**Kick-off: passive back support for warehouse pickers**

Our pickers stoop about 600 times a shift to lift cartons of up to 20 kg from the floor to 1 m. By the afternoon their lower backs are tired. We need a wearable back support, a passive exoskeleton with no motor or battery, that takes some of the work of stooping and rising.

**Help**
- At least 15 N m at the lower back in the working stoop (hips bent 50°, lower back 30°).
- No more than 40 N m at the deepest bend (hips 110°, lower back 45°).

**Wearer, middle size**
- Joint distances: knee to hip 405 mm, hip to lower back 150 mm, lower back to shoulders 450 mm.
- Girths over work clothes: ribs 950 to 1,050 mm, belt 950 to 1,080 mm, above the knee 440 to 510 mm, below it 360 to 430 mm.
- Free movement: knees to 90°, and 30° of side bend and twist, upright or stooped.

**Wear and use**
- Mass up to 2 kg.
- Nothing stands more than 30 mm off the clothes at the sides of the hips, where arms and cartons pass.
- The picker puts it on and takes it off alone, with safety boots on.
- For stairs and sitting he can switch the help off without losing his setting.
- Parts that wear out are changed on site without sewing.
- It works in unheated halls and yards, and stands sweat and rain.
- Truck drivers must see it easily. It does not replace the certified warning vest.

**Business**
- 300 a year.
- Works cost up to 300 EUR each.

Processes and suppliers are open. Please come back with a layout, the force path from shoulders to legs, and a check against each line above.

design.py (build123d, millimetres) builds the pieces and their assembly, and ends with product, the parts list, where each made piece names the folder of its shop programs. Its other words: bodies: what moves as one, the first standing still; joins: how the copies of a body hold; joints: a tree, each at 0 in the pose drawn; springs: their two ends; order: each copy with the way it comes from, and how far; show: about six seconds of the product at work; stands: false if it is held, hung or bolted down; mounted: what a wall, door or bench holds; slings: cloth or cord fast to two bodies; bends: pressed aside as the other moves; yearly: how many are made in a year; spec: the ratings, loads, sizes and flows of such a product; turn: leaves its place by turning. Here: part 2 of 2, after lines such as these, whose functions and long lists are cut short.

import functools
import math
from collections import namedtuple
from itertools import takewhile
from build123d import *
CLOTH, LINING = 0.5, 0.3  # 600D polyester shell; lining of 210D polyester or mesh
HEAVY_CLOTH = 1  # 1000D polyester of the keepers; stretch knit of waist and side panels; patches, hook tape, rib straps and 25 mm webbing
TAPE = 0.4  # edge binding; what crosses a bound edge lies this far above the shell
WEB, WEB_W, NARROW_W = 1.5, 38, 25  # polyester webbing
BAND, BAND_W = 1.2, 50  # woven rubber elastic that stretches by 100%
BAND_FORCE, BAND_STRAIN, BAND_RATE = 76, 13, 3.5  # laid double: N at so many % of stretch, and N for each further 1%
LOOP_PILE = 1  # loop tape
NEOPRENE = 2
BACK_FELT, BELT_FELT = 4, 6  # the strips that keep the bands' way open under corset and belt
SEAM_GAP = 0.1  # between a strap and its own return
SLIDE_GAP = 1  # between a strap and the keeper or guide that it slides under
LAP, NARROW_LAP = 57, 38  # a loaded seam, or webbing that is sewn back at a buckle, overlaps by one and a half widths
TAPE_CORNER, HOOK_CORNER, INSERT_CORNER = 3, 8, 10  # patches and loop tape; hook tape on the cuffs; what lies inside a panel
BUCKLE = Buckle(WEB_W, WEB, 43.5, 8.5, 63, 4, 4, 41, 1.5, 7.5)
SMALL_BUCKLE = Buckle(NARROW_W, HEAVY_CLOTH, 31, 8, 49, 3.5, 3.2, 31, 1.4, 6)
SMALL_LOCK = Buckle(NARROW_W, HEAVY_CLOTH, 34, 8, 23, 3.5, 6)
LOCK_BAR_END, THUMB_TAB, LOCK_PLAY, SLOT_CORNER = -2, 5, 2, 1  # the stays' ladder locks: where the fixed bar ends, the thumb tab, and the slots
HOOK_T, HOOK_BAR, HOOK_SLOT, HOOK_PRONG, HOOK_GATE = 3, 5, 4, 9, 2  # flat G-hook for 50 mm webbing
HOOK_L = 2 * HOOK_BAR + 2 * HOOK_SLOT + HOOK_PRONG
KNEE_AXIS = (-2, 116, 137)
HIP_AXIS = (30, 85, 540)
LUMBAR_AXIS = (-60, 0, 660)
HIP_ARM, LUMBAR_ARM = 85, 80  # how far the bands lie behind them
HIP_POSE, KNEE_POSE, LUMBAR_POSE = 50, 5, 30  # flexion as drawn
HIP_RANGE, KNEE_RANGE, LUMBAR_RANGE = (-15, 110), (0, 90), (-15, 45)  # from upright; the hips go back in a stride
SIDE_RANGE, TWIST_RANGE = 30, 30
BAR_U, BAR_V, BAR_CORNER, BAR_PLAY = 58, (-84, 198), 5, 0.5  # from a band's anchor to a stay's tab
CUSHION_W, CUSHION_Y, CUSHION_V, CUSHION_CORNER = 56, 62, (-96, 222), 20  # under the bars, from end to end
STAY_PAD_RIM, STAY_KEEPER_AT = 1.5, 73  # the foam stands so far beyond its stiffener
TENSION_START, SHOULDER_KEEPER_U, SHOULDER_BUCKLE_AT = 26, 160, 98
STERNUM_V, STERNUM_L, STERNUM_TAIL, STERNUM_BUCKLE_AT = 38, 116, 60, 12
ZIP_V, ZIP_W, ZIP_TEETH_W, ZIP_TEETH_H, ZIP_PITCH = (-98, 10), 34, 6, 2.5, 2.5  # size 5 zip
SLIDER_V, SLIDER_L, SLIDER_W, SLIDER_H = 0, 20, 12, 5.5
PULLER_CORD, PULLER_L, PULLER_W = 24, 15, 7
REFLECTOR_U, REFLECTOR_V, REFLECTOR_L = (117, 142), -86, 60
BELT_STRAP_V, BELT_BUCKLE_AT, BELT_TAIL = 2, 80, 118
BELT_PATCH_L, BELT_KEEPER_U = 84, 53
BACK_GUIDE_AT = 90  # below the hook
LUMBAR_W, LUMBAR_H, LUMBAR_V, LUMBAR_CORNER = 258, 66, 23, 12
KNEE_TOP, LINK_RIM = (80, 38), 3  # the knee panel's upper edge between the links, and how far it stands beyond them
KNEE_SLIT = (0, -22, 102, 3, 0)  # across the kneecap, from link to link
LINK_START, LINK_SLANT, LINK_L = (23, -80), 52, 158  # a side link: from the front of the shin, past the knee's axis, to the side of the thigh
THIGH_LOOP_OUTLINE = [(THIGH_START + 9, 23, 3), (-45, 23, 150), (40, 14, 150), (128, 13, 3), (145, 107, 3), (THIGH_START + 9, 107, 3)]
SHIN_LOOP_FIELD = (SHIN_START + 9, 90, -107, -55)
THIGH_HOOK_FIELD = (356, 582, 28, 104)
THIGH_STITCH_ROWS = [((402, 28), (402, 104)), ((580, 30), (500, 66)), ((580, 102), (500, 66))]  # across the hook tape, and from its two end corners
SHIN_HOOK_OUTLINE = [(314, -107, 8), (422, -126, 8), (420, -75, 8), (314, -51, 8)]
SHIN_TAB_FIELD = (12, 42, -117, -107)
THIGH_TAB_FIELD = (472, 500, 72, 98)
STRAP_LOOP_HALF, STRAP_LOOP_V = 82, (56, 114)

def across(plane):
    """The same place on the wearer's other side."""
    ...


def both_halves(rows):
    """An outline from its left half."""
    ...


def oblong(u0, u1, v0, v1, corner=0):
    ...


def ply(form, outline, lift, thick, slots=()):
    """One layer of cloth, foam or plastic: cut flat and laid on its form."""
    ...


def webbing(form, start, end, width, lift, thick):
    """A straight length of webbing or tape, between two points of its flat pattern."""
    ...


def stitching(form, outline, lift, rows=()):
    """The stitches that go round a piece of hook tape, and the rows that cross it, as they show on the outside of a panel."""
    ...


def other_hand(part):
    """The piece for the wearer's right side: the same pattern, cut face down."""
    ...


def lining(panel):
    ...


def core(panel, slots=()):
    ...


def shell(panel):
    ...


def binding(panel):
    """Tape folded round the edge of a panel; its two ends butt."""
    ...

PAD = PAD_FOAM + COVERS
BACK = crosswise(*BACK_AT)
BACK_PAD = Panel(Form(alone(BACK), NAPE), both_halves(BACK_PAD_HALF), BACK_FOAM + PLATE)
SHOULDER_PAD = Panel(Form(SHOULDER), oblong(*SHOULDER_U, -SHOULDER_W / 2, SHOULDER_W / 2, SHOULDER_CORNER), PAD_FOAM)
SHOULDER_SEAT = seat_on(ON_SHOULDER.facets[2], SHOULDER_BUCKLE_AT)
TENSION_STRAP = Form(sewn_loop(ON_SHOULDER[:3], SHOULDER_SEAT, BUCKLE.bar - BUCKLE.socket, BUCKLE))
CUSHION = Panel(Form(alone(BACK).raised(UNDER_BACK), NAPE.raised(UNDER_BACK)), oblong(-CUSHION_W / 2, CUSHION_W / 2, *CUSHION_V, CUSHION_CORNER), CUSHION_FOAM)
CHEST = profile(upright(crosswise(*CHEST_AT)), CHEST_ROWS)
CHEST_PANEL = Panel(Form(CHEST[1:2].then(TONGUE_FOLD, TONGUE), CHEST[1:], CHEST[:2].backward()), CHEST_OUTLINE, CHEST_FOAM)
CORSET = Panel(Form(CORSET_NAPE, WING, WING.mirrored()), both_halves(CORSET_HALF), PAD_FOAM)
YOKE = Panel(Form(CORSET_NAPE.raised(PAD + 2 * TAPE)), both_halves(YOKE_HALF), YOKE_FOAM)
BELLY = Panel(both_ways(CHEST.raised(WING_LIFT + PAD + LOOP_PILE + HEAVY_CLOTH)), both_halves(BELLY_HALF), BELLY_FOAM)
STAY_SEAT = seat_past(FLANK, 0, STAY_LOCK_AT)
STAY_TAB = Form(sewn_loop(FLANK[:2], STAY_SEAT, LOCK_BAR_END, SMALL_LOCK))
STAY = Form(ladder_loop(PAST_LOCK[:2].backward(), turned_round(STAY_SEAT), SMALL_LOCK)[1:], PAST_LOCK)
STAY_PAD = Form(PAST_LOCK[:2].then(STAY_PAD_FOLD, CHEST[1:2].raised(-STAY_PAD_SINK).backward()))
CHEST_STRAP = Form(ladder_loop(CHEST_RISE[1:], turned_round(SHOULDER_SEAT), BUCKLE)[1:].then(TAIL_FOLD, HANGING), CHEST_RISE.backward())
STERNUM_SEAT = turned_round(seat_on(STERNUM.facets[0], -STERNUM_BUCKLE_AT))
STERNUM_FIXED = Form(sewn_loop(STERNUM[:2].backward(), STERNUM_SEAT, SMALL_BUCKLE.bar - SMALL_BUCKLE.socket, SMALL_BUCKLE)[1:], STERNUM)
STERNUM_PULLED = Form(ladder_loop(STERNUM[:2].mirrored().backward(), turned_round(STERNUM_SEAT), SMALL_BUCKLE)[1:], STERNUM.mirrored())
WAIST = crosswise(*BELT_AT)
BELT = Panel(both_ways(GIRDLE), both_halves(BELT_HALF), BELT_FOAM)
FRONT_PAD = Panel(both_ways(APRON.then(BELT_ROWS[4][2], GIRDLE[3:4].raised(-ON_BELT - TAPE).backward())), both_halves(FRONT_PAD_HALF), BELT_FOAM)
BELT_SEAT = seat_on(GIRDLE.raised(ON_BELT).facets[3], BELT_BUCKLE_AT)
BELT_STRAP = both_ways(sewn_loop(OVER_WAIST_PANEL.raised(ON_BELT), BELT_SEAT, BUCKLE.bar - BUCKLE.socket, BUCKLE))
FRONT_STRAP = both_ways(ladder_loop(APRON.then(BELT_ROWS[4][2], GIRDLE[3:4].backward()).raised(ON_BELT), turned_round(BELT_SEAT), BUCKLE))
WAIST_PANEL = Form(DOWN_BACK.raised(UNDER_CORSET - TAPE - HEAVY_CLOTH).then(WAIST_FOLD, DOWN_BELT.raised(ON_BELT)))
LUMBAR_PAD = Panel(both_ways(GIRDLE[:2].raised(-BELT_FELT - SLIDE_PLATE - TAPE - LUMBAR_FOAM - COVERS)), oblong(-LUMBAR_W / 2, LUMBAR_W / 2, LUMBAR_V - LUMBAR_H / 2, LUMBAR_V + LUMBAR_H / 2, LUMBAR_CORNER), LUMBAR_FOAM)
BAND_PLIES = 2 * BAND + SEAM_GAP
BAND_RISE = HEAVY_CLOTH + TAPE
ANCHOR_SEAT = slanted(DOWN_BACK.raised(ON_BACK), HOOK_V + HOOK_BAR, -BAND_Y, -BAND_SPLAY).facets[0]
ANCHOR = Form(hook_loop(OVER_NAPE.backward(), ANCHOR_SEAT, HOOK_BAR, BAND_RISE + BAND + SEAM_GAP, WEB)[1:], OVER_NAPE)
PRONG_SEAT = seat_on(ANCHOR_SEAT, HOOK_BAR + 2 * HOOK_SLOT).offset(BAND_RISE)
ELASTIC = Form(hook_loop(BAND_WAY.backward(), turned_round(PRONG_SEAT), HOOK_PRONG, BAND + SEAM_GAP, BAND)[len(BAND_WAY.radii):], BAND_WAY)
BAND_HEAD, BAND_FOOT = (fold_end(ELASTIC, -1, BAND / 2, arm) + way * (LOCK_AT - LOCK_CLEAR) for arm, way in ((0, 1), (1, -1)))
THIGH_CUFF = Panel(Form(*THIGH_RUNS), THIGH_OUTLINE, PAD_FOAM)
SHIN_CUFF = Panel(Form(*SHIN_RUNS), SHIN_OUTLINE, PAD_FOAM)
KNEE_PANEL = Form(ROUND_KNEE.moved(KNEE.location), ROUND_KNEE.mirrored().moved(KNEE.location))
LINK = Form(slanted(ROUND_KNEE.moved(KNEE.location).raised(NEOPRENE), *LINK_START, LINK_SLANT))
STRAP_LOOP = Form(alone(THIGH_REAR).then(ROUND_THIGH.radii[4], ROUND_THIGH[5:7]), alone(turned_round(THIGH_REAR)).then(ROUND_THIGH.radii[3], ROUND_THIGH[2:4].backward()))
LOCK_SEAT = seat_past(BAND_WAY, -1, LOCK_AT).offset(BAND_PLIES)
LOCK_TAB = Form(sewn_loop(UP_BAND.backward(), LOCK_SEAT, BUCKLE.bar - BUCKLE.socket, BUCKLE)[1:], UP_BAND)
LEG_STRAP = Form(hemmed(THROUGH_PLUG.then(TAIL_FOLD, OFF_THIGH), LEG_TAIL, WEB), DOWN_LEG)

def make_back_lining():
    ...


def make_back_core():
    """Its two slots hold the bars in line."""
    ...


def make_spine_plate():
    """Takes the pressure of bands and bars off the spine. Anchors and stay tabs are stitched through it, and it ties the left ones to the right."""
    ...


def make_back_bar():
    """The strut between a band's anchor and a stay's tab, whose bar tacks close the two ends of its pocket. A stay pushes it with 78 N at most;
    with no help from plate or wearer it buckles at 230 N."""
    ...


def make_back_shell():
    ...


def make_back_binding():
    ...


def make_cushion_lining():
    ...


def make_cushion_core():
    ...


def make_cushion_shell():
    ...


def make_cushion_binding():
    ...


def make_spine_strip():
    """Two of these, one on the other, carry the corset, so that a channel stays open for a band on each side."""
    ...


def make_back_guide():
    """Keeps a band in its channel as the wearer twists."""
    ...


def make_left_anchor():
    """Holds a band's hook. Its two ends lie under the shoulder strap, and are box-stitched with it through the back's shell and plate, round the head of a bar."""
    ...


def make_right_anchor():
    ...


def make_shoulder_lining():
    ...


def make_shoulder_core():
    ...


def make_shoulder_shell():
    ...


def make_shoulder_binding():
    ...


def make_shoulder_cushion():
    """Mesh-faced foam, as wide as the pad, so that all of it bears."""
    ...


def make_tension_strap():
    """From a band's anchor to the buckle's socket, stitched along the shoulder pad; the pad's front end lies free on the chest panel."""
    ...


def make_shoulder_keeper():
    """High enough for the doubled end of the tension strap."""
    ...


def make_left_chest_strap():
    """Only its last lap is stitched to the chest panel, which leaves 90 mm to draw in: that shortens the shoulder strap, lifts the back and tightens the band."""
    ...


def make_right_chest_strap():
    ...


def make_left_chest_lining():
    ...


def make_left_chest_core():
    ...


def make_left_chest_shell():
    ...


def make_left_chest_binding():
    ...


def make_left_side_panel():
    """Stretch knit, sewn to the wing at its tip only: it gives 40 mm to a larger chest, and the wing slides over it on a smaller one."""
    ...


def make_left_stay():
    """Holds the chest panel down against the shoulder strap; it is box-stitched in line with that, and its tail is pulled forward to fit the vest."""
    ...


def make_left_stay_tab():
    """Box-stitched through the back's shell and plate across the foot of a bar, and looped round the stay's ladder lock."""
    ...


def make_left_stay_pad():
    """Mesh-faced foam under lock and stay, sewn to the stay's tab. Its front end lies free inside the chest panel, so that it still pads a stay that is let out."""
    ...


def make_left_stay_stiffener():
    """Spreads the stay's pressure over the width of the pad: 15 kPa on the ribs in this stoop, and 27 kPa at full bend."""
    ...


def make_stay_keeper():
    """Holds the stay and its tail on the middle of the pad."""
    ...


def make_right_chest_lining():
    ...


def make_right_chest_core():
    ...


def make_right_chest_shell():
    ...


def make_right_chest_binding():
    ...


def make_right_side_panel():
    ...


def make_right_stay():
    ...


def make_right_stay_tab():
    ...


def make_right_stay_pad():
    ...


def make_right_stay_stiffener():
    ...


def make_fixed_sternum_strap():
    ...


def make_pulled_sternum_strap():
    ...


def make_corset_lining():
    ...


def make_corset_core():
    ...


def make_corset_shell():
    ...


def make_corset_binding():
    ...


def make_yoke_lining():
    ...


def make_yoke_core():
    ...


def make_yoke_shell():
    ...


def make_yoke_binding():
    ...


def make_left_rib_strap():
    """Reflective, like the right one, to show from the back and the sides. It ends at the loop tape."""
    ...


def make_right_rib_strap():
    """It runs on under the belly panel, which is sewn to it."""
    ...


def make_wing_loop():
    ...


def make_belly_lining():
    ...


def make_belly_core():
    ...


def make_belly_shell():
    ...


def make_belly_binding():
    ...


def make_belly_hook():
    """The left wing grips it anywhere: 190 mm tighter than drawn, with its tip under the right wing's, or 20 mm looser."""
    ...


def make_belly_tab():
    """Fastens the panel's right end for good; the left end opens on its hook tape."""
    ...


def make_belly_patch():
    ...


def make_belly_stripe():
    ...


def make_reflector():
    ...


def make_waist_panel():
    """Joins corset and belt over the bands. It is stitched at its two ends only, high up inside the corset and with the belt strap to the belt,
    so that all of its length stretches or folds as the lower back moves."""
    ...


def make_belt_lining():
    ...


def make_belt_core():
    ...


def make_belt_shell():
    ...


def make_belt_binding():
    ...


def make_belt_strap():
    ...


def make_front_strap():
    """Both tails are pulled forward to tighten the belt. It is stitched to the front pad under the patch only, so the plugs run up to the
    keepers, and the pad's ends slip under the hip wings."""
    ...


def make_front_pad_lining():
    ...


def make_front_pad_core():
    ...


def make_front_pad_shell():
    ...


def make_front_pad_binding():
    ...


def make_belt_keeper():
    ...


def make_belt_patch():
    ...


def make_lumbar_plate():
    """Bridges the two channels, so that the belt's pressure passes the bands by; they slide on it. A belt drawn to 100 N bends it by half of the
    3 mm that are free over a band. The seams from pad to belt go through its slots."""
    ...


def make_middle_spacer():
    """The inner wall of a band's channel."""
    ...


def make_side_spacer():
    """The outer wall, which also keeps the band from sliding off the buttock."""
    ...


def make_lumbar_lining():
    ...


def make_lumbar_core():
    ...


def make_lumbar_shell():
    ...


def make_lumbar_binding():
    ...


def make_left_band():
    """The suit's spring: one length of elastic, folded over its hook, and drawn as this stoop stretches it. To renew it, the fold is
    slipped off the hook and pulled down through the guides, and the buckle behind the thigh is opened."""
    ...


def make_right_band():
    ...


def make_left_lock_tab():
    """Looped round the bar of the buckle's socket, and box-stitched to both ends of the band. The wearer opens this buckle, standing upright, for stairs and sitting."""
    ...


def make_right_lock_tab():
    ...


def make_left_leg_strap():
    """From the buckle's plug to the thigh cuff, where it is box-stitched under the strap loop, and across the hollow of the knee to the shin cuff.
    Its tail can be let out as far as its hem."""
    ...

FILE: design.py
def make_right_leg_strap():
    return other_hand(make_left_leg_strap())


# ---- Knee wraps ----
# Knee panel and links are sewn to the cuffs' first turns only, so with both flaps undone a wrap opens along the inside of the leg and comes off
@functools.cache
def make_left_thigh_lining():
    return lining(THIGH_CUFF)


@functools.cache
def make_left_thigh_core():
    return core(THIGH_CUFF)


@functools.cache
def make_left_thigh_shell():
    return shell(THIGH_CUFF)


@functools.cache
def make_left_thigh_binding():
    return binding(THIGH_CUFF)


@functools.cache
def make_left_thigh_loop():
    return ply(THIGH_CUFF.form, THIGH_LOOP_OUTLINE, PAD, LOOP_PILE)


@functools.cache
def make_left_thigh_hook():
    return ply(THIGH_CUFF.form, oblong(*THIGH_HOOK_FIELD, HOOK_CORNER), -HEAVY_CLOTH, HEAVY_CLOTH)


@functools.cache
def make_left_thigh_stitching():
    return stitching(THIGH_CUFF.form, oblong(*THIGH_HOOK_FIELD, HOOK_CORNER), PAD, THIGH_STITCH_ROWS)


def make_thigh_tab():
    """Reflective; on the right cuff only."""
    return other_hand(ply(THIGH_CUFF.form, oblong(*THIGH_TAB_FIELD), PAD, CLOTH))


def make_strap_loop():
    """Reflective; it covers the leg strap's seam, and faces backward in a stoop too."""
    return ply(STRAP_LOOP, oblong(-STRAP_LOOP_HALF, STRAP_LOOP_HALF, *STRAP_LOOP_V, TAPE_CORNER), 0, HEAVY_CLOTH)


@functools.cache
def make_left_shin_lining():
    return lining(SHIN_CUFF)


@functools.cache
def make_left_shin_core():
    return core(SHIN_CUFF)


@functools.cache
def make_left_shin_shell():
    return shell(SHIN_CUFF)


@functools.cache
def make_left_shin_binding():
    return binding(SHIN_CUFF)


@functools.cache
def make_left_shin_loop():
    return ply(SHIN_CUFF.form, oblong(*SHIN_LOOP_FIELD, TAPE_CORNER), PAD, LOOP_PILE)


@functools.cache
def make_left_shin_hook():
    return ply(SHIN_CUFF.form, SHIN_HOOK_OUTLINE, -HEAVY_CLOTH, HEAVY_CLOTH)


@functools.cache
def make_left_shin_stitching():
    return stitching(SHIN_CUFF.form, SHIN_HOOK_OUTLINE, PAD)


@functools.cache
def make_left_shin_tab():
    """Lies over the cuff's lower edge, below the loop tape."""
    return ply(SHIN_CUFF.form, oblong(*SHIN_TAB_FIELD), PAD + TAPE, HEAVY_CLOTH)


@functools.cache
def make_left_link():
    """Two of these take the pull from the sides of the thigh cuff to under the kneecap. They are stitched along the outside of the knee panel, which pads them,
    and with their last lap through all layers of each cuff. They pass just ahead of the knee's axis, so they stay taut as it bends. This one lies on the left side of either knee."""
    return webbing(LINK, (0, 0), (LINK_L, 0), NARROW_W, 0, HEAVY_CLOTH)


def make_right_link():
    return other_hand(make_left_link())


def make_knee_panel():
    """Lies over the kneecap and under the side links, and leaves the hollow of the knee open. It is sewn into both cuffs across its whole width.
    Its slit opens as the knee bends, each lip going with its own cuff, so the neoprene needn't stretch over the kneecap."""
    link, reach = Pos(*LINK_START) * Rot(0, 0, LINK_SLANT), NARROW_W / 2 + LINK_RIM
    corners = [(link * Pos(along, aside)).position for along, aside in ((-LINK_RIM, -reach), (LINK_L + LINK_RIM, -reach), (LINK_L + LINK_RIM, reach))]
    half = [*((corner.X, corner.Y, TAPE_CORNER) for corner in corners), (*KNEE_TOP, INSERT_CORNER)]
    return ply(KNEE_PANEL, both_halves(half), 0, NEOPRENE, [KNEE_SLIT])


def make_right_thigh_lining():
    return other_hand(make_left_thigh_lining())


def make_right_thigh_core():
    return other_hand(make_left_thigh_core())


def make_right_thigh_shell():
    return other_hand(make_left_thigh_shell())


def make_right_thigh_binding():
    return other_hand(make_left_thigh_binding())


def make_right_thigh_loop():
    return other_hand(make_left_thigh_loop())


def make_right_thigh_hook():
    return other_hand(make_left_thigh_hook())


def make_right_thigh_stitching():
    return other_hand(make_left_thigh_stitching())


def make_right_shin_lining():
    return other_hand(make_left_shin_lining())


def make_right_shin_core():
    return other_hand(make_left_shin_core())


def make_right_shin_shell():
    return other_hand(make_left_shin_shell())


def make_right_shin_binding():
    return other_hand(make_left_shin_binding())


def make_right_shin_loop():
    return other_hand(make_left_shin_loop())


def make_right_shin_hook():
    return other_hand(make_left_shin_hook())


def make_right_shin_stitching():
    return other_hand(make_left_shin_stitching())


def make_right_shin_tab():
    return other_hand(make_left_shin_tab())


# ---- Bought hardware. A buckle's back lies on z = 0, its halves meet at x = 0, and the plug is at +x ----
def buckle_socket(b):
    deep = b.socket - 1.6 * b.bar - b.slot  # the pocket for the prongs
    with BuildPart() as socket:
        with BuildSketch():
            with Locations((-b.socket / 2, 0)):
                RectangleRounded(b.socket, b.w, 0.1 * b.w)
            for side in (-1, 1):  # bays where fingers reach the prongs
                with Locations((-b.ring - 0.45 * (deep - b.ring), side * b.w * 0.62)):
                    Ellipse(0.42 * (deep - b.ring), 0.27 * b.w, mode=Mode.SUBTRACT)
        extrude(amount=b.h)
        with BuildSketch(Plane.XZ):  # thinner towards the strap
            Polygon((0, 0), (0, b.h), (-deep * 0.7, b.h), (-b.socket, 0.72 * b.h), (-b.socket, 0.28 * b.h), (-deep * 0.7, 0), align=None)
        extrude(amount=b.w, both=True, mode=Mode.INTERSECT)
        fillet(socket.faces().sort_by(Axis.Z)[-1].edges() + socket.faces().sort_by(Axis.Z)[0].edges(), 0.06 * b.h)
        with Locations((-deep / 2, 0, b.h / 2)):
            Box(deep, 0.84 * b.w, b.h - 2 * b.wall, mode=Mode.SUBTRACT)
        with Locations((-b.ring - 0.43 * (deep - b.ring), 0, b.h / 2)):  # the windows at the sides
            Box(0.86 * (deep - b.ring), b.w + 1, b.h - 2 * b.wall, mode=Mode.SUBTRACT)
        with Locations((-b.socket + b.bar + b.slot / 2, 0)):
            Box(b.slot, b.strap + 1, 3 * b.h, mode=Mode.SUBTRACT)
    return socket.part


def buckle_plug(b):
    tip, base = b.socket - 1.6 * b.bar - b.slot - 1, b.length - b.socket
    arm, thick = 0.42 * b.w - 0.2, 0.09 * b.w
    with BuildPart() as plug:
        with BuildSketch(Plane.XY.offset(b.wall + 0.2)):
            for side in (-1, 1):  # prongs, each with a shoulder behind the socket's mouth
                with BuildLine():
                    Polyline((1, side * (arm - thick)), (1, side * arm), (-b.ring - 0.2, side * arm), (-b.ring - 0.2, side * b.w / 2))
                    Spline((-b.ring - 0.2, side * b.w / 2), (-0.5 * (b.ring + tip), side * 0.47 * b.w), (-tip, side * 0.24 * b.w))
                    Polyline((-tip, side * 0.24 * b.w), (-tip, side * 0.17 * b.w), (-0.5 * (b.ring + tip), side * (arm - thick)), (1, side * (arm - thick)))
                make_face()
            with Locations((1 - tip * 0.42, 0)):
                Rectangle(tip * 0.84, 0.12 * b.w)  # the guide between them
        extrude(amount=b.h - 2 * b.wall - 0.4)
        with BuildSketch(Plane.XZ):  # the half that stays outside
            Polygon((0.1, 0), (0.1, b.h), (0.2 * base, b.h), (base, 0.7 * b.h), (base, 0.3 * b.h), (0.2 * base, 0), align=None)
        extrude(amount=b.w / 2, both=True)
        fillet(plug.edges().group_by(Axis.X)[-1].filter_by(Axis.Z), 0.1 * b.w)
        with Locations(*[(base - b.bar - b.slot / 2 - k * (b.bar + b.slot), 0) for k in (0, 1)]):
            Box(b.slot, b.strap + 1, 3 * b.h, mode=Mode.SUBTRACT)
    return plug.part


def make_buckle_socket():
    return buckle_socket(BUCKLE)


def make_buckle_plug():
    return buckle_plug(BUCKLE)


def make_sternum_socket():
    return buckle_socket(SMALL_BUCKLE)


def make_sternum_plug():
    return buckle_plug(SMALL_BUCKLE)


def ladder_lock(b):
    """A bar for the sewn loop, a middle bar, and an end bar with a thumb tab."""
    head, foot = LOCK_BAR_END - b.bar, b.length
    with BuildPart() as lock:
        with BuildSketch(Plane.XZ):
            Polygon((head, 0.15 * b.h), (b.bar, 0), (foot - b.bar - b.slot, 0.05 * b.h), (foot, 0.35 * b.h), (foot + THUMB_TAB, 0.65 * b.h), (foot + THUMB_TAB, 0.9 * b.h), (foot - b.bar, 0.9 * b.h), (b.bar, 0.95 * b.h), (head, 0.85 * b.h), align=None)
        extrude(amount=b.w / 2, both=True)
        with BuildSketch():
            with Locations(((head + foot + THUMB_TAB) / 2, 0)):
                RectangleRounded(foot + THUMB_TAB - head, b.w, 0.1 * b.w)
            window = foot - 2 * b.bar - b.slot - LOCK_BAR_END
            for middle, length in ((LOCK_BAR_END + window / 2, window), (foot - b.bar - b.slot / 2, b.slot)):
                with Locations((middle, 0)):
                    RectangleRounded(length, b.strap + LOCK_PLAY, SLOT_CORNER, mode=Mode.SUBTRACT)
        extrude(amount=b.h, mode=Mode.INTERSECT)
    return lock.part


def make_stay_lock():
    return ladder_lock(SMALL_LOCK)


def make_band_hook():
    """A closed slot for the anchor, which starts at x = 0, and a prong with a barb for the band; the gate is at -y."""
    inner, outer = (BAND_W + LOCK_PLAY) / 2 + HOOK_PRONG, (BAND_W + LOCK_PLAY) / 2 + HOOK_BAR
    with BuildPart() as hook:
        with BuildSketch():
            with Locations((HOOK_L / 2 - HOOK_BAR, (inner - outer) / 2)):
                RectangleRounded(HOOK_L, inner + outer, HOOK_SLOT)
            with Locations((HOOK_SLOT / 2, 0), (HOOK_BAR + 1.5 * HOOK_SLOT, 0)):
                RectangleRounded(HOOK_SLOT, BAND_W + LOCK_PLAY, SLOT_CORNER, mode=Mode.SUBTRACT)
            with Locations((HOOK_BAR + HOOK_SLOT + HOOK_GATE / 2, -outer)):
                Rectangle(HOOK_GATE, 4 * HOOK_BAR, mode=Mode.SUBTRACT)
        extrude(amount=HOOK_T / 2, both=True)
    return hook.part


def make_zip():
    """Size 5, closed: the tapes lie under the chest panels, and the teeth stand between them."""
    foot, top = ZIP_V
    with BuildPart() as zipper:
        with BuildSketch(Plane.XY.offset(-TAPE - CLOTH)):
            with Locations((0, (foot + top) / 2)):
                Rectangle(ZIP_W, top - foot)
        extrude(amount=CLOTH)
        with BuildSketch(Plane.XY.offset(-TAPE)):
            last = SLIDER_V - SLIDER_L / 2
            count = int((last - foot) / ZIP_PITCH)
            with Locations(*[((-1) ** k * ZIP_TEETH_W / 8, last - (k + 0.5) * ZIP_PITCH) for k in range(count)]):
                Rectangle(0.75 * ZIP_TEETH_W, 0.8 * ZIP_PITCH)
        extrude(amount=ZIP_TEETH_H)
    return zipper.part


def make_zip_slider():
    """With its cord and puller, which hang down."""
    with BuildPart() as slider:
        with BuildSketch(Plane.XY.offset(-TAPE)):
            RectangleRounded(SLIDER_W, SLIDER_L, 2)
        extrude(amount=SLIDER_H)
        with BuildSketch(Plane.XY.offset(SLIDER_H - TAPE)):
            Circle(1)
        extrude(amount=PULLER_CORD)
        with BuildSketch(Plane.XY.offset(SLIDER_H - TAPE + PULLER_CORD)):
            SlotOverall(PULLER_W, 4, rotation=90)
        extrude(amount=PULLER_L)
    return slider.part


# ---- Assembly ----
def at(form):
    return getattr(form, "form", form).place.location


def opposite(place):
    return across(Plane(place)).location


def pair(place):
    """Left, then right."""
    return [place, opposite(place)]


def lying(seat, buckle):
    """A buckle rides on the webbing that passes under its bars."""
    return seat.offset(buckle.gauge - 2 * SEAM_GAP).location


def copies(piece, places):
    return [place * piece for place in places]


if __name__ == "__main__":
    sternum, strap = Pos(CHEST.facets[0].y_dir * STERNUM_V), Pos(WAIST.y_dir * BELT_STRAP_V)
    buckles = pair(lying(SHOULDER_SEAT, BUCKLE)) + pair(strap * lying(BELT_SEAT, BUCKLE)) + pair(lying(LOCK_SEAT, BUCKLE))
    hook = ANCHOR_SEAT.offset(BAND_RISE + BAND + SEAM_GAP + HOOK_T / 2).location
    channels = [at(BELT) * Pos(0, LUMBAR_V) * Rot(0, 0, turn) for turn in (0, 180)]
    inner_link = at(KNEE_PANEL) * Pos(-LINK_START[0], LINK_START[1], NEOPRENE) * Rot(0, 0, 180 - LINK_SLANT)
    assembly = Compound(children=[
        at(BACK_PAD) * make_back_lining(),  # Back lining-1
        at(BACK_PAD) * make_back_core(),  # Back core-1
        at(BACK_PAD) * make_spine_plate(),  # Spine plate-1
        *copies(make_back_bar(), [at(BACK_PAD) * Pos(u, 0) for u in (BAR_U, -BAR_U)]),  # Back bar
        at(BACK_PAD) * make_back_shell(),  # Back shell-1
        at(BACK_PAD) * make_back_binding(),  # Back binding-1
        *copies(make_spine_strip(), [at(BACK_PAD) * Pos(0, 0, lift) for lift in (0, BACK_FELT)]),  # Spine strip
        *copies(make_back_guide(), pair(ANCHOR_SEAT.location * Pos(BACK_GUIDE_AT, 0, BAND_RISE + BAND_PLIES + SLIDE_GAP) * Rot(0, 0, 90))),  # Back guide
        at(ANCHOR) * make_left_anchor(),  # Left anchor-1
        opposite(at(ANCHOR)) * make_right_anchor(),  # Right anchor-1
        *copies(make_band_hook(), [hook, opposite(hook) * Rot(180, 0, 0)]),  # Band hook
        *copies(make_cushion_lining(), [at(CUSHION) * Pos(u, 0) for u in (CUSHION_Y, -CUSHION_Y)]),  # Cushion lining
        *copies(make_cushion_core(), [at(CUSHION) * Pos(u, 0) for u in (CUSHION_Y, -CUSHION_Y)]),  # Cushion core
        *copies(make_cushion_shell(), [at(CUSHION) * Pos(u, 0) for u in (CUSHION_Y, -CUSHION_Y)]),  # Cushion shell
        *copies(make_cushion_binding(), [at(CUSHION) * Pos(u, 0) for u in (CUSHION_Y, -CUSHION_Y)]),  # Cushion binding
        *copies(make_shoulder_lining(), pair(at(SHOULDER_PAD))),  # Shoulder lining
        *copies(make_shoulder_core(), pair(at(SHOULDER_PAD))),  # Shoulder core
        *copies(make_shoulder_shell(), pair(at(SHOULDER_PAD))),  # Shoulder shell
        *copies(make_shoulder_binding(), pair(at(SHOULDER_PAD))),  # Shoulder binding
        *copies(make_shoulder_cushion(), pair(at(SHOULDER_PAD))),  # Shoulder cushion
        *copies(make_tension_strap(), pair(at(TENSION_STRAP))),  # Tension strap
        *copies(make_shoulder_keeper(), pair(at(SHOULDER_PAD) * SHOULDER_PAD.form.frame(SHOULDER_KEEPER_U, 0) * Pos(0, 0, PAD + TAPE + 2 * WEB + SLIDE_GAP) * Rot(0, 0, 90))),  # Shoulder keeper
        at(CHEST_STRAP) * make_left_chest_strap(),  # Left chest strap-1
        opposite(at(CHEST_STRAP)) * make_right_chest_strap(),  # Right chest strap-1
        at(CHEST_PANEL) * make_left_chest_lining(),  # Left chest lining-1
        opposite(at(CHEST_PANEL)) * make_right_chest_lining(),  # Right chest lining-1
        at(CHEST_PANEL) * make_left_chest_core(),  # Left chest core-1
        opposite(at(CHEST_PANEL)) * make_right_chest_core(),  # Right chest core-1
        at(CHEST_PANEL) * make_left_chest_shell(),  # Left chest shell-1
        opposite(at(CHEST_PANEL)) * make_right_chest_shell(),  # Right chest shell-1
        at(CHEST_PANEL) * make_left_chest_binding(),  # Left chest binding-1
        opposite(at(CHEST_PANEL)) * make_right_chest_binding(),  # Right chest binding-1
        at(CHEST_PANEL) * make_left_side_panel(),  # Left side panel-1
        opposite(at(CHEST_PANEL)) * make_right_side_panel(),  # Right side panel-1
        at(STAY) * make_left_stay(),  # Left stay-1
        opposite(at(STAY)) * make_right_stay(),  # Right stay-1
        at(STAY_TAB) * make_left_stay_tab(),  # Left stay tab-1
        opposite(at(STAY_TAB)) * make_right_stay_tab(),  # Right stay tab-1
        *copies(make_stay_lock(), pair(lying(STAY_SEAT, SMALL_LOCK))),  # Stay lock
        at(STAY_PAD) * make_left_stay_pad(),  # Left stay pad-1
        opposite(at(STAY_PAD)) * make_right_stay_pad(),  # Right stay pad-1
        at(STAY_PAD) * make_left_stay_stiffener(),  # Left stay stiffener-1
        opposite(at(STAY_PAD)) * make_right_stay_stiffener(),  # Right stay stiffener-1
        *copies(make_stay_keeper(), pair(at(STAY_PAD) * STAY_PAD.frame(STAY_KEEPER_AT, 0) * Pos(0, 0, 2 * HEAVY_CLOTH + SLIDE_GAP) * Rot(0, 0, 90))),  # Stay keeper
        CHEST.facets[0].location * make_zip(),  # Zip-1
        CHEST.facets[0].location * Pos(0, SLIDER_V) * make_zip_slider(),  # Zip slider-1
        sternum * at(STERNUM_FIXED) * make_fixed_sternum_strap(),  # Fixed sternum strap-1
        sternum * at(STERNUM_PULLED) * make_pulled_sternum_strap(),  # Pulled sternum strap-1
        sternum * lying(STERNUM_SEAT, SMALL_BUCKLE) * make_sternum_socket(),  # Sternum socket-1
        sternum * lying(STERNUM_SEAT, SMALL_BUCKLE) * make_sternum_plug(),  # Sternum plug-1
        at(CORSET) * make_corset_lining(),  # Corset lining-1
        at(CORSET) * make_corset_core(),  # Corset core-1
        at(CORSET) * make_corset_shell(),  # Corset shell-1
        at(CORSET) * make_corset_binding(),  # Corset binding-1
        at(YOKE) * make_yoke_lining(),  # Yoke lining-1
        at(YOKE) * make_yoke_core(),  # Yoke core-1
        at(YOKE) * make_yoke_shell(),  # Yoke shell-1
        at(YOKE) * make_yoke_binding(),  # Yoke binding-1
        at(CORSET) * make_left_rib_strap(),  # Left rib strap-1
        opposite(at(CORSET)) * make_right_rib_strap(),  # Right rib strap-1
        at(CORSET) * make_wing_loop(),  # Wing loop-1
        at(BELLY) * make_belly_lining(),  # Belly lining-1
        at(BELLY) * make_belly_core(),  # Belly core-1
        at(BELLY) * make_belly_shell(),  # Belly shell-1
        at(BELLY) * make_belly_binding(),  # Belly binding-1
        at(BELLY) * make_belly_hook(),  # Belly hook-1
        opposite(at(BELLY)) * make_belly_tab(),  # Belly tab-1
        at(BELLY) * make_belly_patch(),  # Belly patch-1
        at(BELLY) * make_belly_stripe(),  # Belly stripe-1
        *copies(make_reflector(), [at(BELLY) * Pos(0, REFLECTOR_V) * Rot(0, 0, turn) for turn in (0, 180)]),  # Reflector
        at(WAIST_PANEL) * make_waist_panel(),  # Waist panel-1
        at(BELT) * make_belt_lining(),  # Belt lining-1
        at(BELT) * make_belt_core(),  # Belt core-1
        at(BELT) * make_belt_shell(),  # Belt shell-1
        at(BELT) * make_belt_binding(),  # Belt binding-1
        strap * at(BELT_STRAP) * make_belt_strap(),  # Belt strap-1
        strap * at(FRONT_STRAP) * make_front_strap(),  # Front strap-1
        strap * at(FRONT_STRAP) * make_belt_patch(),  # Belt patch-1
        at(FRONT_PAD) * make_front_pad_lining(),  # Front pad lining-1
        at(FRONT_PAD) * make_front_pad_core(),  # Front pad core-1
        at(FRONT_PAD) * make_front_pad_shell(),  # Front pad shell-1
        at(FRONT_PAD) * make_front_pad_binding(),  # Front pad binding-1
        *copies(make_belt_keeper(), pair(strap * at(FRONT_STRAP) * Pos(BELT_KEEPER_U, 0, 2 * WEB + SLIDE_GAP) * Rot(0, 0, 90))),  # Belt keeper
        *copies(make_middle_spacer(), channels),  # Middle spacer
        *copies(make_side_spacer(), channels),  # Side spacer
        at(BELT) * make_lumbar_plate(),  # Lumbar plate-1
        at(LUMBAR_PAD) * make_lumbar_lining(),  # Lumbar lining-1
        at(LUMBAR_PAD) * make_lumbar_core(),  # Lumbar core-1
        at(LUMBAR_PAD) * make_lumbar_shell(),  # Lumbar shell-1
        at(LUMBAR_PAD) * make_lumbar_binding(),  # Lumbar binding-1
        *copies(make_buckle_socket(), buckles),  # Buckle socket
        *copies(make_buckle_plug(), buckles),  # Buckle plug
        at(ELASTIC) * make_left_band(),  # Left band-1
        opposite(at(ELASTIC)) * make_right_band(),  # Right band-1
        at(LOCK_TAB) * make_left_lock_tab(),  # Left lock tab-1
        opposite(at(LOCK_TAB)) * make_right_lock_tab(),  # Right lock tab-1
        at(LEG_STRAP) * make_left_leg_strap(),  # Left leg strap-1
        opposite(at(LEG_STRAP)) * make_right_leg_strap(),  # Right leg strap-1
        at(THIGH_CUFF) * make_left_thigh_lining(),  # Left thigh lining-1
        opposite(at(THIGH_CUFF)) * make_right_thigh_lining(),  # Right thigh lining-1
        at(THIGH_CUFF) * make_left_thigh_core(),  # Left thigh core-1
        opposite(at(THIGH_CUFF)) * make_right_thigh_core(),  # Right thigh core-1
        at(THIGH_CUFF) * make_left_thigh_shell(),  # Left thigh shell-1
        opposite(at(THIGH_CUFF)) * make_right_thigh_shell(),  # Right thigh shell-1
        at(THIGH_CUFF) * make_left_thigh_binding(),  # Left thigh binding-1
        opposite(at(THIGH_CUFF)) * make_right_thigh_binding(),  # Right thigh binding-1
        at(THIGH_CUFF) * make_left_thigh_loop(),  # Left thigh loop-1
        opposite(at(THIGH_CUFF)) * make_right_thigh_loop(),  # Right thigh loop-1
        at(THIGH_CUFF) * make_left_thigh_hook(),  # Left thigh hook-1
        opposite(at(THIGH_CUFF)) * make_right_thigh_hook(),  # Right thigh hook-1
        at(THIGH_CUFF) * make_left_thigh_stitching(),  # Left thigh stitching-1
        opposite(at(THIGH_CUFF)) * make_right_thigh_stitching(),  # Right thigh stitching-1
        opposite(at(THIGH_CUFF)) * make_thigh_tab(),  # Thigh tab-1
        *copies(make_strap_loop(), [at(STRAP_LOOP), opposite(at(STRAP_LOOP)) * Pos(0, -sum(STRAP_LOOP_V))]),  # Strap loop
        at(SHIN_CUFF) * make_left_shin_lining(),  # Left shin lining-1
        opposite(at(SHIN_CUFF)) * make_right_shin_lining(),  # Right shin lining-1
        at(SHIN_CUFF) * make_left_shin_core(),  # Left shin core-1
        opposite(at(SHIN_CUFF)) * make_right_shin_core(),  # Right shin core-1
        at(SHIN_CUFF) * make_left_shin_shell(),  # Left shin shell-1
        opposite(at(SHIN_CUFF)) * make_right_shin_shell(),  # Right shin shell-1
        at(SHIN_CUFF) * make_left_shin_binding(),  # Left shin binding-1
        opposite(at(SHIN_CUFF)) * make_right_shin_binding(),  # Right shin binding-1
        at(SHIN_CUFF) * make_left_shin_loop(),  # Left shin loop-1
        opposite(at(SHIN_CUFF)) * make_right_shin_loop(),  # Right shin loop-1
        at(SHIN_CUFF) * make_left_shin_hook(),  # Left shin hook-1
        opposite(at(SHIN_CUFF)) * make_right_shin_hook(),  # Right shin hook-1
        at(SHIN_CUFF) * make_left_shin_stitching(),  # Left shin stitching-1
        opposite(at(SHIN_CUFF)) * make_right_shin_stitching(),  # Right shin stitching-1
        at(SHIN_CUFF) * make_left_shin_tab(),  # Left shin tab-1
        opposite(at(SHIN_CUFF)) * make_right_shin_tab(),  # Right shin tab-1
        *copies(make_knee_panel(), [at(KNEE_PANEL), opposite(at(KNEE_PANEL)) * Rot(0, 0, 180)]),  # Knee panel
        *copies(make_left_link(), [at(LINK), opposite(inner_link)]),  # Left link
        *copies(make_right_link(), [inner_link, opposite(at(LINK))]),  # Right link
    ])

# ---- Product ----
YELLOW, BLACK, GREY, THREAD = "#e8dc12 fabric", "#141416 fabric", "#a9a6b0 fabric", "#b5a90e fabric"
SIDES = (("Left", "left", 1), ("Right", "right", 2))


def cut(finish, *names, material="fabric", **words):
    return {name: {"folder": name.lower().replace(" ", "_"), "material": material, "finish": finish, **words} for name in names}


def handed(*names):
    return [f"{side} {name}" for name in names for side in ("Left", "Right")]


def tape(colour, finish, *names):
    return {name: {"bought": f"polyester binding tape, by the metre, {colour}", "material": "fabric", "finish": finish} for name in names}


def acetal(name, grams):
    return {"bought": name, "material": "pom", "finish": "black plastic", "grams": grams}


def path_growth(hip, lumbar):
    return HIP_ARM * math.radians(hip) + LUMBAR_ARM * math.radians(lumbar)


BAND_STRETCH = path_growth(HIP_POSE, LUMBAR_POSE)
BAND_REST = -BAND_FOOT - LAP - BAND_STRETCH  # from the hook to the lock tab, unloaded
BAND_CUT = round(BAND_HEAD - BAND_FOOT - 2 * BAND_STRETCH)

BAND_PULL = round(BAND_FORCE + BAND_RATE * (100 * path_growth(HIP_RANGE[1], LUMBAR_RANGE[1]) / BAND_REST - BAND_STRAIN))

PIECES = {
    **cut(YELLOW, "Corset lining", "Corset shell", "Yoke lining", "Yoke shell", "Shoulder lining", "Shoulder shell", "Shoulder keeper", "Belly shell", "Waist panel", "Belt shell", "Belt keeper", "Front pad lining", "Front pad shell",
          *handed("chest shell", "thigh shell", "shin shell")),
    **cut(BLACK, "Back lining", "Back shell", "Cushion lining", "Cushion shell", "Belly lining", "Belt lining", "Lumbar lining", "Lumbar shell", "Knee panel",
          *handed("chest lining", "thigh lining", "shin lining", "side panel")),
    **cut(BLACK, "Tension strap", "Belt strap", "Front strap", "Back guide", "Fixed sternum strap", "Pulled sternum strap", "Belly stripe", "Belly tab", "Stay keeper",
          *handed("anchor", "chest strap", "stay", "stay tab", "lock tab", "leg strap", "link", "shin tab")),
    **cut(BLACK, "Wing loop", "Belly hook", *handed("thigh loop", "thigh hook", "shin loop", "shin hook")),
    **cut("#10262e fabric", "Belly patch", "Belt patch"),
    **cut(GREY, "Reflector", "Thigh tab", "Strap loop", *handed("rib strap")),
    **cut("dark grey foam", "Back core", "Cushion core", "Shoulder core", "Corset core", "Yoke core", "Belly core", "Belt core", "Front pad core", "Lumbar core",
          *handed("chest core", "thigh core", "shin core"), material="foam"),
    **cut("black foam", "Shoulder cushion", *handed("stay pad"), material="foam"),
    **cut("dark grey felt", "Spine strip", "Middle spacer", "Side spacer", material="felt"),
    **cut("white plastic", "Spine plate", material="PP"),
    **cut("black plastic", "Lumbar plate", material="PP"),
    **cut("black plastic", *handed("stay stiffener"), material="PP", flexible=True),
    **cut("aluminium", "Back bar", material="aluminium 6061-T6"),
    **tape("black", BLACK, "Back binding", "Cushion binding", "Corset binding", "Belly binding", "Belt binding", "Lumbar binding", *handed("chest binding")),
    **tape("yellow", YELLOW, "Yoke binding", "Shoulder binding", "Front pad binding", *handed("thigh binding", "shin binding")),
    **{name: {"bought": "bonded polyester thread, Tex 90, yellow", "material": "fabric", "finish": THREAD} for name in handed("thigh stitching", "shin stitching")},
    **{name: {"bought": f"woven rubber elastic {BAND_W} x {BAND} mm, {BAND_FORCE // 2} N at {BAND_STRAIN}% stretch, black, by the metre, {BAND_CUT} mm unstretched", "material": "rubber", "finish": BLACK, "grams": 40} for name in handed("band")},
    "Buckle socket": acetal("side-release buckle 38 mm, acetal, black, 260 N steady pull, breaks at 780 N", 6.4),
    "Buckle plug": acetal("side-release buckle 38 mm, acetal, black, 260 N steady pull, breaks at 780 N", 5.6),
    "Sternum socket": acetal("side-release buckle 25 mm, acetal, black", 3.2),
    "Sternum plug": acetal("side-release buckle 25 mm, acetal, black", 2.8),
    "Stay lock": acetal("heavy ladder lock 25 mm, acetal, black, 300 N steady pull, breaks at 900 N", 7),
    "Band hook": {"bought": "flat G-hook 50 mm, aluminium 7075-T6, black, 330 N steady pull, breaks at 1000 N", "material": "aluminium 7075-T6", "finish": "black paint", "grams": 11.5},
    "Zip": acetal("open-end zip, size 5, black", 3),
    "Zip slider": acetal("open-end zip, size 5, black", 3),
}

LAYERS = ("lining", "core", "shell", "binding")


def layers(panel, n=1):
    return [f"{panel} {layer}-{n}" for layer in LAYERS]


def sewn(first, *others):
    return [[first, other, "sew"] for other in others]


def quilted(panel, n=1):
    """The seams of a padded panel."""
    inner, foam, outer, edge = layers(panel, n)
    return sewn(edge, inner, outer) + sewn(foam, inner, outer)


def laminated(panel, n=1):
    """A cushion's foam is too thick to quilt: it is spray-glued to its cover."""
    inner, foam, outer, edge = layers(panel, n)
    return sewn(edge, inner, outer) + [[foam, outer, "glue"]]


def looped(strap, fitting):
    """The strap goes round the fitting's bar and is sewn back on itself, not to the fitting"""
    return [strap, fitting, "sew"]


def adjusted(strap, fitting):
    """The strap is wound through ladder bars, which hold it by friction and let it be drawn in"""
    return [strap, fitting, "tie"]


def hooked(strap, hook):
    """The strap is folded round a bar of the hook, and its two ends are stitched together."""
    return [strap, hook, "tie"]


def put(way, *names, travel=400):
    return [{"put": [name], "from": [round(c, 3) for c in way], "travel": travel} for name in names]


def threaded(*names):
    return [{"put": [name], "in_place": "threaded"} for name in names]


def group(name, first, *steps):
    return {"group": name, "steps": [{"put": [first]}, *(step for some in steps for step in some)]}


def stacked(name, way, panel, n=1, inside=(), outside=(), then=()):
    """Tapes, straps and pads are sewn to the lining and the shell while these lie flat; then the panel is stacked and bound."""
    inner, foam, outer, edge = layers(panel, n)
    faces = [group(f"{name} {face}", cloth, put(toward, *trims)) for face, cloth, toward, trims in (("lining", inner, -way, inside), ("shell", outer, way, outside)) if trims]
    return [*faces, group(name, f"@{name} lining" if inside else inner, put(way, foam, f"@{name} shell" if outside else outer, edge), *then)]


def buckle(way, socket, plug):
    return [{"put": [socket, plug], "from": [round(c, 3) for c in way], "travel": 100}]


OUT_BACK, OUT_CHEST, OUT_BELT, OUT_KNEE = BACK.z_dir, CHEST.facets[0].z_dir, WAIST.z_dir, Vector(-1, 0, 0)
# Hook tape lies on its loop tape at the four cuffs and the belly panel's left end; these closures are no joins
BODIES, JOINS, WRAPS, ROOTS, VEST, GIRD, RIG = {}, [], [], [], [], [], []
for Side, side, n in SIDES:
    thigh, shin, chest, outward = f"{Side} thigh", f"{Side} shin", f"{Side} chest", Vector(0, 2 * n - 3, 0)
    band, anchor, lock_tab, leg_strap, stay, stay_tab = (f"{Side} {name}-1" for name in ("band", "anchor", "lock tab", "leg strap", "stay", "stay tab"))
    stay_pad, stiffener, socket, plug = f"{Side} stay pad-1", f"{Side} stay stiffener-1", f"Buckle socket-{n + 4}", f"Buckle plug-{n + 4}"
    links, tab = handed(f"link-{n}"), ["Thigh tab-1"] if side == "right" else []
    BODIES[f"{side} shank"] = [*layers(shin), *(f"{shin} {trim}-1" for trim in ("loop", "hook", "stitching", "tab"))]
    BODIES[f"{side} thigh"] = [*layers(thigh), *(f"{thigh} {trim}-1" for trim in ("loop", "hook", "stitching")), f"Strap loop-{n}", lock_tab, socket, plug, leg_strap, *links, *tab]
    JOINS += [
        *quilted(shin), *sewn(f"{shin} shell-1", f"{shin} loop-1", f"{shin} stitching-1", f"{shin} tab-1", leg_strap), *sewn(f"{shin} lining-1", f"{shin} hook-1", f"Knee panel-{n}", *links),
        *quilted(thigh), *sewn(f"{thigh} shell-1", f"{thigh} loop-1", f"{thigh} stitching-1", leg_strap, f"Strap loop-{n}", *tab), *sewn(f"{thigh} lining-1", f"{thigh} hook-1", f"Knee panel-{n}", *links),
        *sewn(f"{shin} binding-1", f"{shin} tab-1"), *sewn(leg_strap, f"Strap loop-{n}"), *sewn(f"Knee panel-{n}", *links), adjusted(leg_strap, plug), looped(lock_tab, socket), *sewn(band, lock_tab),
        hooked(band, f"Band hook-{n}"), hooked(anchor, f"Band hook-{n}"), *sewn(anchor, "Back shell-1", f"Shoulder lining-{n}"),
        *quilted("Shoulder", n), *sewn(f"Shoulder binding-{n}", f"Shoulder cushion-{n}", f"Shoulder keeper-{n}"), *sewn(f"Tension strap-{n}", f"Shoulder shell-{n}"),
        looped(f"Tension strap-{n}", f"Buckle socket-{n}"), adjusted(f"{chest} strap-1", f"Buckle plug-{n}"),
        *quilted(chest), *sewn(f"{chest} shell-1", f"{chest} strap-1", stay, f"{Side} side panel-1"), *sewn(f"{chest} binding-1", "Zip-1"),
        adjusted(stay, f"Stay lock-{n}"), looped(stay_tab, f"Stay lock-{n}"), *sewn("Back shell-1", stay_tab, f"Back guide-{n}"), *sewn(stiffener, stay_pad, stay_tab, f"Stay keeper-{n}"),
        *laminated("Cushion", n), *sewn(f"Cushion binding-{n}", "Back lining-1"),
        *sewn("Corset lining-1", f"{Side} side panel-1"), *sewn("Corset shell-1", f"{Side} rib strap-1"),
        *sewn(f"Middle spacer-{n}", "Belt lining-1", "Lumbar plate-1"), *sewn(f"Side spacer-{n}", "Belt lining-1", "Lumbar plate-1"),
        *sewn(f"Belt keeper-{n}", "Front pad shell-1"), *sewn(f"Reflector-{n}", "Belly shell-1"),
        looped("Belt strap-1", f"Buckle socket-{n + 2}"), adjusted("Front strap-1", f"Buckle plug-{n + 2}"),
    ]
    WRAPS += [
        *stacked(f"{side} shin cuff", outward, shin, inside=[f"{shin} hook-1"], outside=[f"{shin} loop-1"], then=[threaded(f"{shin} stitching-1"), put(outward, f"{shin} tab-1")]),
        *stacked(f"{side} thigh cuff", outward, thigh, inside=[f"{thigh} hook-1"], outside=[f"{thigh} loop-1", *tab], then=[threaded(f"{thigh} stitching-1")]),
        group(f"{side} knee wrap", f"Knee panel-{n}", put(OUT_KNEE, *links, f"@{side} shin cuff", f"@{side} thigh cuff")),
        group(f"{side} padded stiffener", stay_pad, put(outward, stiffener, f"Stay keeper-{n}")),
        *stacked(f"{side} cushion", OUT_BACK, "Cushion", n),
        *stacked(f"{side} shoulder strap", OUT_BACK, "Shoulder", n,
                 then=[put(-OUT_BACK, f"Shoulder cushion-{n}"), buckle(OUT_KNEE, f"Buckle socket-{n}", f"Buckle plug-{n}"), threaded(f"Tension strap-{n}"), put(OUT_BACK, f"Shoulder keeper-{n}")]),
        *stacked(f"{side} chest panel", OUT_CHEST, chest, then=[put(outward, f"{Side} side panel-1")]),
    ]
    ROOTS += [*put(OUT_BACK, f"Band hook-{n}", f"Back guide-{n}"), *threaded(anchor), *put(OUT_BACK, f"@{side} shoulder strap"), *put(outward, f"Stay lock-{n}"), *threaded(stay_tab), *put(-OUT_BACK, f"@{side} padded stiffener")]
    VEST += put(OUT_CHEST, f"@{side} chest panel") + threaded(f"{chest} strap-1", stay)
    RIG += [*threaded(band), *buckle(-OUT_KNEE, socket, plug), *threaded(lock_tab, leg_strap), *put(OUT_KNEE, f"@{side} knee wrap"), *put(-OUT_KNEE, f"Strap loop-{n}")]
    GIRD += buckle(outward, f"Buckle socket-{n + 2}", f"Buckle plug-{n + 2}")

BODIES["pelvis"] = [*layers("Belt"), *layers("Front pad"), *layers("Lumbar"), "Belt strap-1", "Front strap-1", "Belt patch-1", "Lumbar plate-1",
                    *(f"{name}-{n}" for name in ("Belt keeper", "Middle spacer", "Side spacer") for n in (1, 2)), *(f"Buckle {half}-{n}" for half in ("socket", "plug") for n in (3, 4))]
BODIES["trunk"] = [
    *layers("Back"), *layers("Corset"), *layers("Yoke"), *layers("Belly"), *layers("Left chest"), *layers("Right chest"), *(copy for panel in ("Cushion", "Shoulder") for n in (1, 2) for copy in layers(panel, n)),
    *(f"{name}-{n}" for name in ("Back bar", "Spine strip", "Back guide", "Band hook", "Stay lock", "Stay keeper", "Shoulder cushion", "Shoulder keeper", "Tension strap", "Buckle socket", "Buckle plug", "Reflector") for n in (1, 2)),
    *(f"{name}-1" for name in ("Spine plate", "Zip", "Zip slider", "Fixed sternum strap", "Pulled sternum strap", "Sternum socket", "Sternum plug", "Wing loop", "Belly hook", "Belly tab", "Belly patch", "Belly stripe",
                               *handed("anchor", "band", "chest strap", "side panel", "stay", "stay tab", "stay pad", "stay stiffener", "rib strap"))),
]
# What bends at an axis spans both bodies, and is listed with one of them
for body, bent in (("left shank", "Knee panel-1"), ("right thigh", "Knee panel-2"), ("pelvis", "Waist panel-1")):
    BODIES[body].append(bent)
JOINS += [
    *sewn("Back binding-1", "Back lining-1", "Back shell-1"), *sewn("Back core-1", "Back shell-1", "Spine plate-1"),
    *quilted("Corset"), *quilted("Yoke"), *sewn("Yoke binding-1", "Corset binding-1"), *quilted("Belly"), *quilted("Belt"), *quilted("Front pad"), *laminated("Lumbar"),
    *sewn("Spine strip-1", "Back shell-1", "Spine strip-2"), *sewn("Spine strip-2", "Corset lining-1"), *sewn("Wing loop-1", "Corset shell-1"),
    *sewn("Belly shell-1", "Belly patch-1", "Belly stripe-1"), *sewn("Belly lining-1", "Belly hook-1", "Belly tab-1"), *sewn("Belly tab-1", "Right rib strap-1"),
    *sewn("Fixed sternum strap-1", "Left chest shell-1"), *sewn("Pulled sternum strap-1", "Right chest shell-1"),
    looped("Fixed sternum strap-1", "Sternum socket-1"), adjusted("Pulled sternum strap-1", "Sternum plug-1"),
    *sewn("Waist panel-1", "Corset lining-1", "Belt shell-1", "Belt strap-1"), *sewn("Lumbar plate-1", "Lumbar shell-1", "Lumbar binding-1"),
    *sewn("Belt strap-1", "Belt shell-1"), *sewn("Front strap-1", "Front pad shell-1", "Belt patch-1"),
]


def joint(name, kind, on, moves, at, axis, span, **words):
    return {"name": name, "type": kind, "on": on, "moves": moves, "at": list(at), "axis": [round(c, 3) for c in axis], "range": span, **words}


def point(place):
    return [round(c, 1) for c in place.position]


def left(axis):
    return axis[0], -axis[1], axis[2]


# The wearer's joints are the bearings, and the suit follows them by cloth that bends. Flexion counts up; at the lower back it is lean, and tilt is the side bend.
KNEE_SPAN, HIP_SPAN, LUMBAR_SPAN = ([end - pose for end in ends] for ends, pose in ((KNEE_RANGE, KNEE_POSE), (HIP_RANGE, HIP_POSE), (LUMBAR_RANGE, LUMBAR_POSE)))
STANDING = {"left hip": -HIP_POSE, "right hip": -HIP_POSE, "lower back.lean": -LUMBAR_POSE, "left knee": 0, "right knee": 0}
SQUAT = {"left hip": 15, "right hip": 15, "lower back.lean": -15, "left knee": 35, "right knee": 35}

# The suit is passive: it has no motor, board, supply or cable, and the two elastic bands are its only drive. Each hangs on the back's
# shell and pulls the vest down onto the shoulders, as a rucksack does; shoulder strap, buckle, chest strap, chest panel and stay close
# a ring back to the foot of a bar. The pad's grip on the shoulder leaves half the pull for the buckle, and about 200 N in a stay.
# Below, the pull goes through lock tab, buckle, leg strap and side links into both cuffs.
# Fit: 895 to 1105 mm round the ribs, inside the cushions, 870 to 1150 mm at the belt, 410 to 540 mm above the knee and 340 to 450 mm below it.
# Other wearers take the next size.
product = {
    "name": "Passive soft back-support exosuit",
    "yearly": 300,
    "pieces": PIECES,
    "bodies": BODIES,
    "joins": JOINS,
    "joints": [
        joint("left knee", "hinge", "left shank", "left thigh", left(KNEE_AXIS), (0, 1, 0), KNEE_SPAN, flexes="Knee panel-1"),
        joint("left hip", "hinge", "left thigh", "pelvis", left(HIP_AXIS), (0, -1, 0), HIP_SPAN),
        joint("right hip", "hinge", "pelvis", "right thigh", HIP_AXIS, (0, 1, 0), HIP_SPAN),
        joint("right knee", "hinge", "right thigh", "right shank", KNEE_AXIS, (0, -1, 0), KNEE_SPAN, flexes="Knee panel-2"),
        joint("lower back", "ball", "pelvis", "trunk", LUMBAR_AXIS, WAIST.y_dir, {"lean": LUMBAR_SPAN, "tilt": [-SIDE_RANGE, SIDE_RANGE], "turn": [-TWIST_RANGE, TWIST_RANGE]}),
    ],
    "springs": [{"copy": f"{Side} band-1", "from": ["trunk", point(head)], "to": [f"{side} thigh", point(foot)]}
                for (Side, side, _), head, foot in zip(SIDES, pair(PRONG_SEAT.location), pair(at(ELASTIC) * ELASTIC.frame(BAND_FOOT, 0)))],
    # All of these are fast to both bodies, and fold; bands, knee panels and waist panel also stretch. The bands only slide through the belt.
    "slings": [
        *([f"{Side} band-1", f"{side} thigh", "trunk"] for Side, side, _ in SIDES),
        *([strap, f"{side} shank", f"{side} thigh"] for Side, side, n in SIDES for strap in (f"{Side} leg strap-1", f"Knee panel-{n}", *handed(f"link-{n}"))),
        ["Waist panel-1", "pelvis", "trunk"],
    ],
    # In a full side bend out of the stoop, a belt buckle presses the padded stay aside; in a twist the bands bend over the lumbar plate
    "bends": [
        *([f"{Side} {name}-1", f"Buckle {half}-{n + 2}"] for Side, _, n in SIDES for name in ("stay", "stay pad", "stay stiffener") for half in ("socket", "plug")),
        *([band, "Lumbar plate-1"] for band in handed("band-1")),
    ],
    "order": [
        *WRAPS,
        *stacked("yoke", OUT_BACK, "Yoke"),
        *stacked("corset", OUT_BACK, "Corset", outside=["Left rib strap-1", "Right rib strap-1", "Wing loop-1"], then=[put(OUT_BACK, "@yoke"), put(-OUT_BACK, "Waist panel-1")]),
        *stacked("belly panel", OUT_CHEST, "Belly", inside=["Belly hook-1", "Belly tab-1"], outside=["Belly patch-1", "Belly stripe-1", "Reflector-1", "Reflector-2"]),
        *stacked("lumbar pad", OUT_BELT, "Lumbar", then=[put(OUT_BELT, "Lumbar plate-1", "Middle spacer-1", "Middle spacer-2", "Side spacer-1", "Side spacer-2")]),
        *stacked("front pad", -OUT_BELT, "Front pad", outside=["Belt keeper-1", "Belt keeper-2"]),
        *stacked("belt", OUT_BELT, "Belt"),
        group("back lining", "Back lining-1", put(-OUT_BACK, "@left cushion", "@right cushion")),
        # Everything that the back carries is sewn through shell, core and plate in plain sight; only then does the lining cover the seams
        {"put": ["Spine plate-1"]}, *put(OUT_BACK, "Back core-1", "Back bar-1", "Back bar-2", "Back shell-1"), *ROOTS, *put(OUT_BACK, "Spine strip-1", "Spine strip-2", "@corset"),
        *put(-OUT_BACK, "@back lining", "Back binding-1"),
        *VEST,
        *buckle(-OUT_CHEST, "Zip-1", "Zip slider-1"),
        *buckle(OUT_CHEST, "Sternum socket-1", "Sternum plug-1"), *threaded("Fixed sternum strap-1", "Pulled sternum strap-1"),
        *put(OUT_CHEST, "@belly panel"),
        # Waist panel and belt strap are stitched to the belt while its inside is bare; the lumbar pad follows, so no seam closes a band's channel
        *put(-OUT_BELT, "@belt"), *GIRD, *threaded("Belt strap-1"), *put(-OUT_BELT, "@lumbar pad", "@front pad"), *threaded("Front strap-1"), *put(-OUT_BELT, "Belt patch-1"),
        *RIG,
    ],
    "show": [
        {"move": STANDING, "seconds": 1.8},
        {"move": {"lower back.turn": 20, "lower back.tilt": 10}, "seconds": 0.8},
        {"move": {**SQUAT, "lower back.turn": 0, "lower back.tilt": 0}, "seconds": 1.8},
        {"move": {axis: 0 for axis in SQUAT}, "seconds": 1.6},
    ],
    "stands": False,
    "mounted": ["Left shin lining-1"],
    "spec": {
        "grams": 1400,
        "loads": [{"on": f"{piece}-{n}", "newtons": BAND_PULL, "way": [0, 0, 1]} for piece, first in (("Buckle socket", 1), ("Band hook", 1), ("Stay lock", 1), ("Buckle socket", 5)) for n in (first, first + 1)],
    },
}
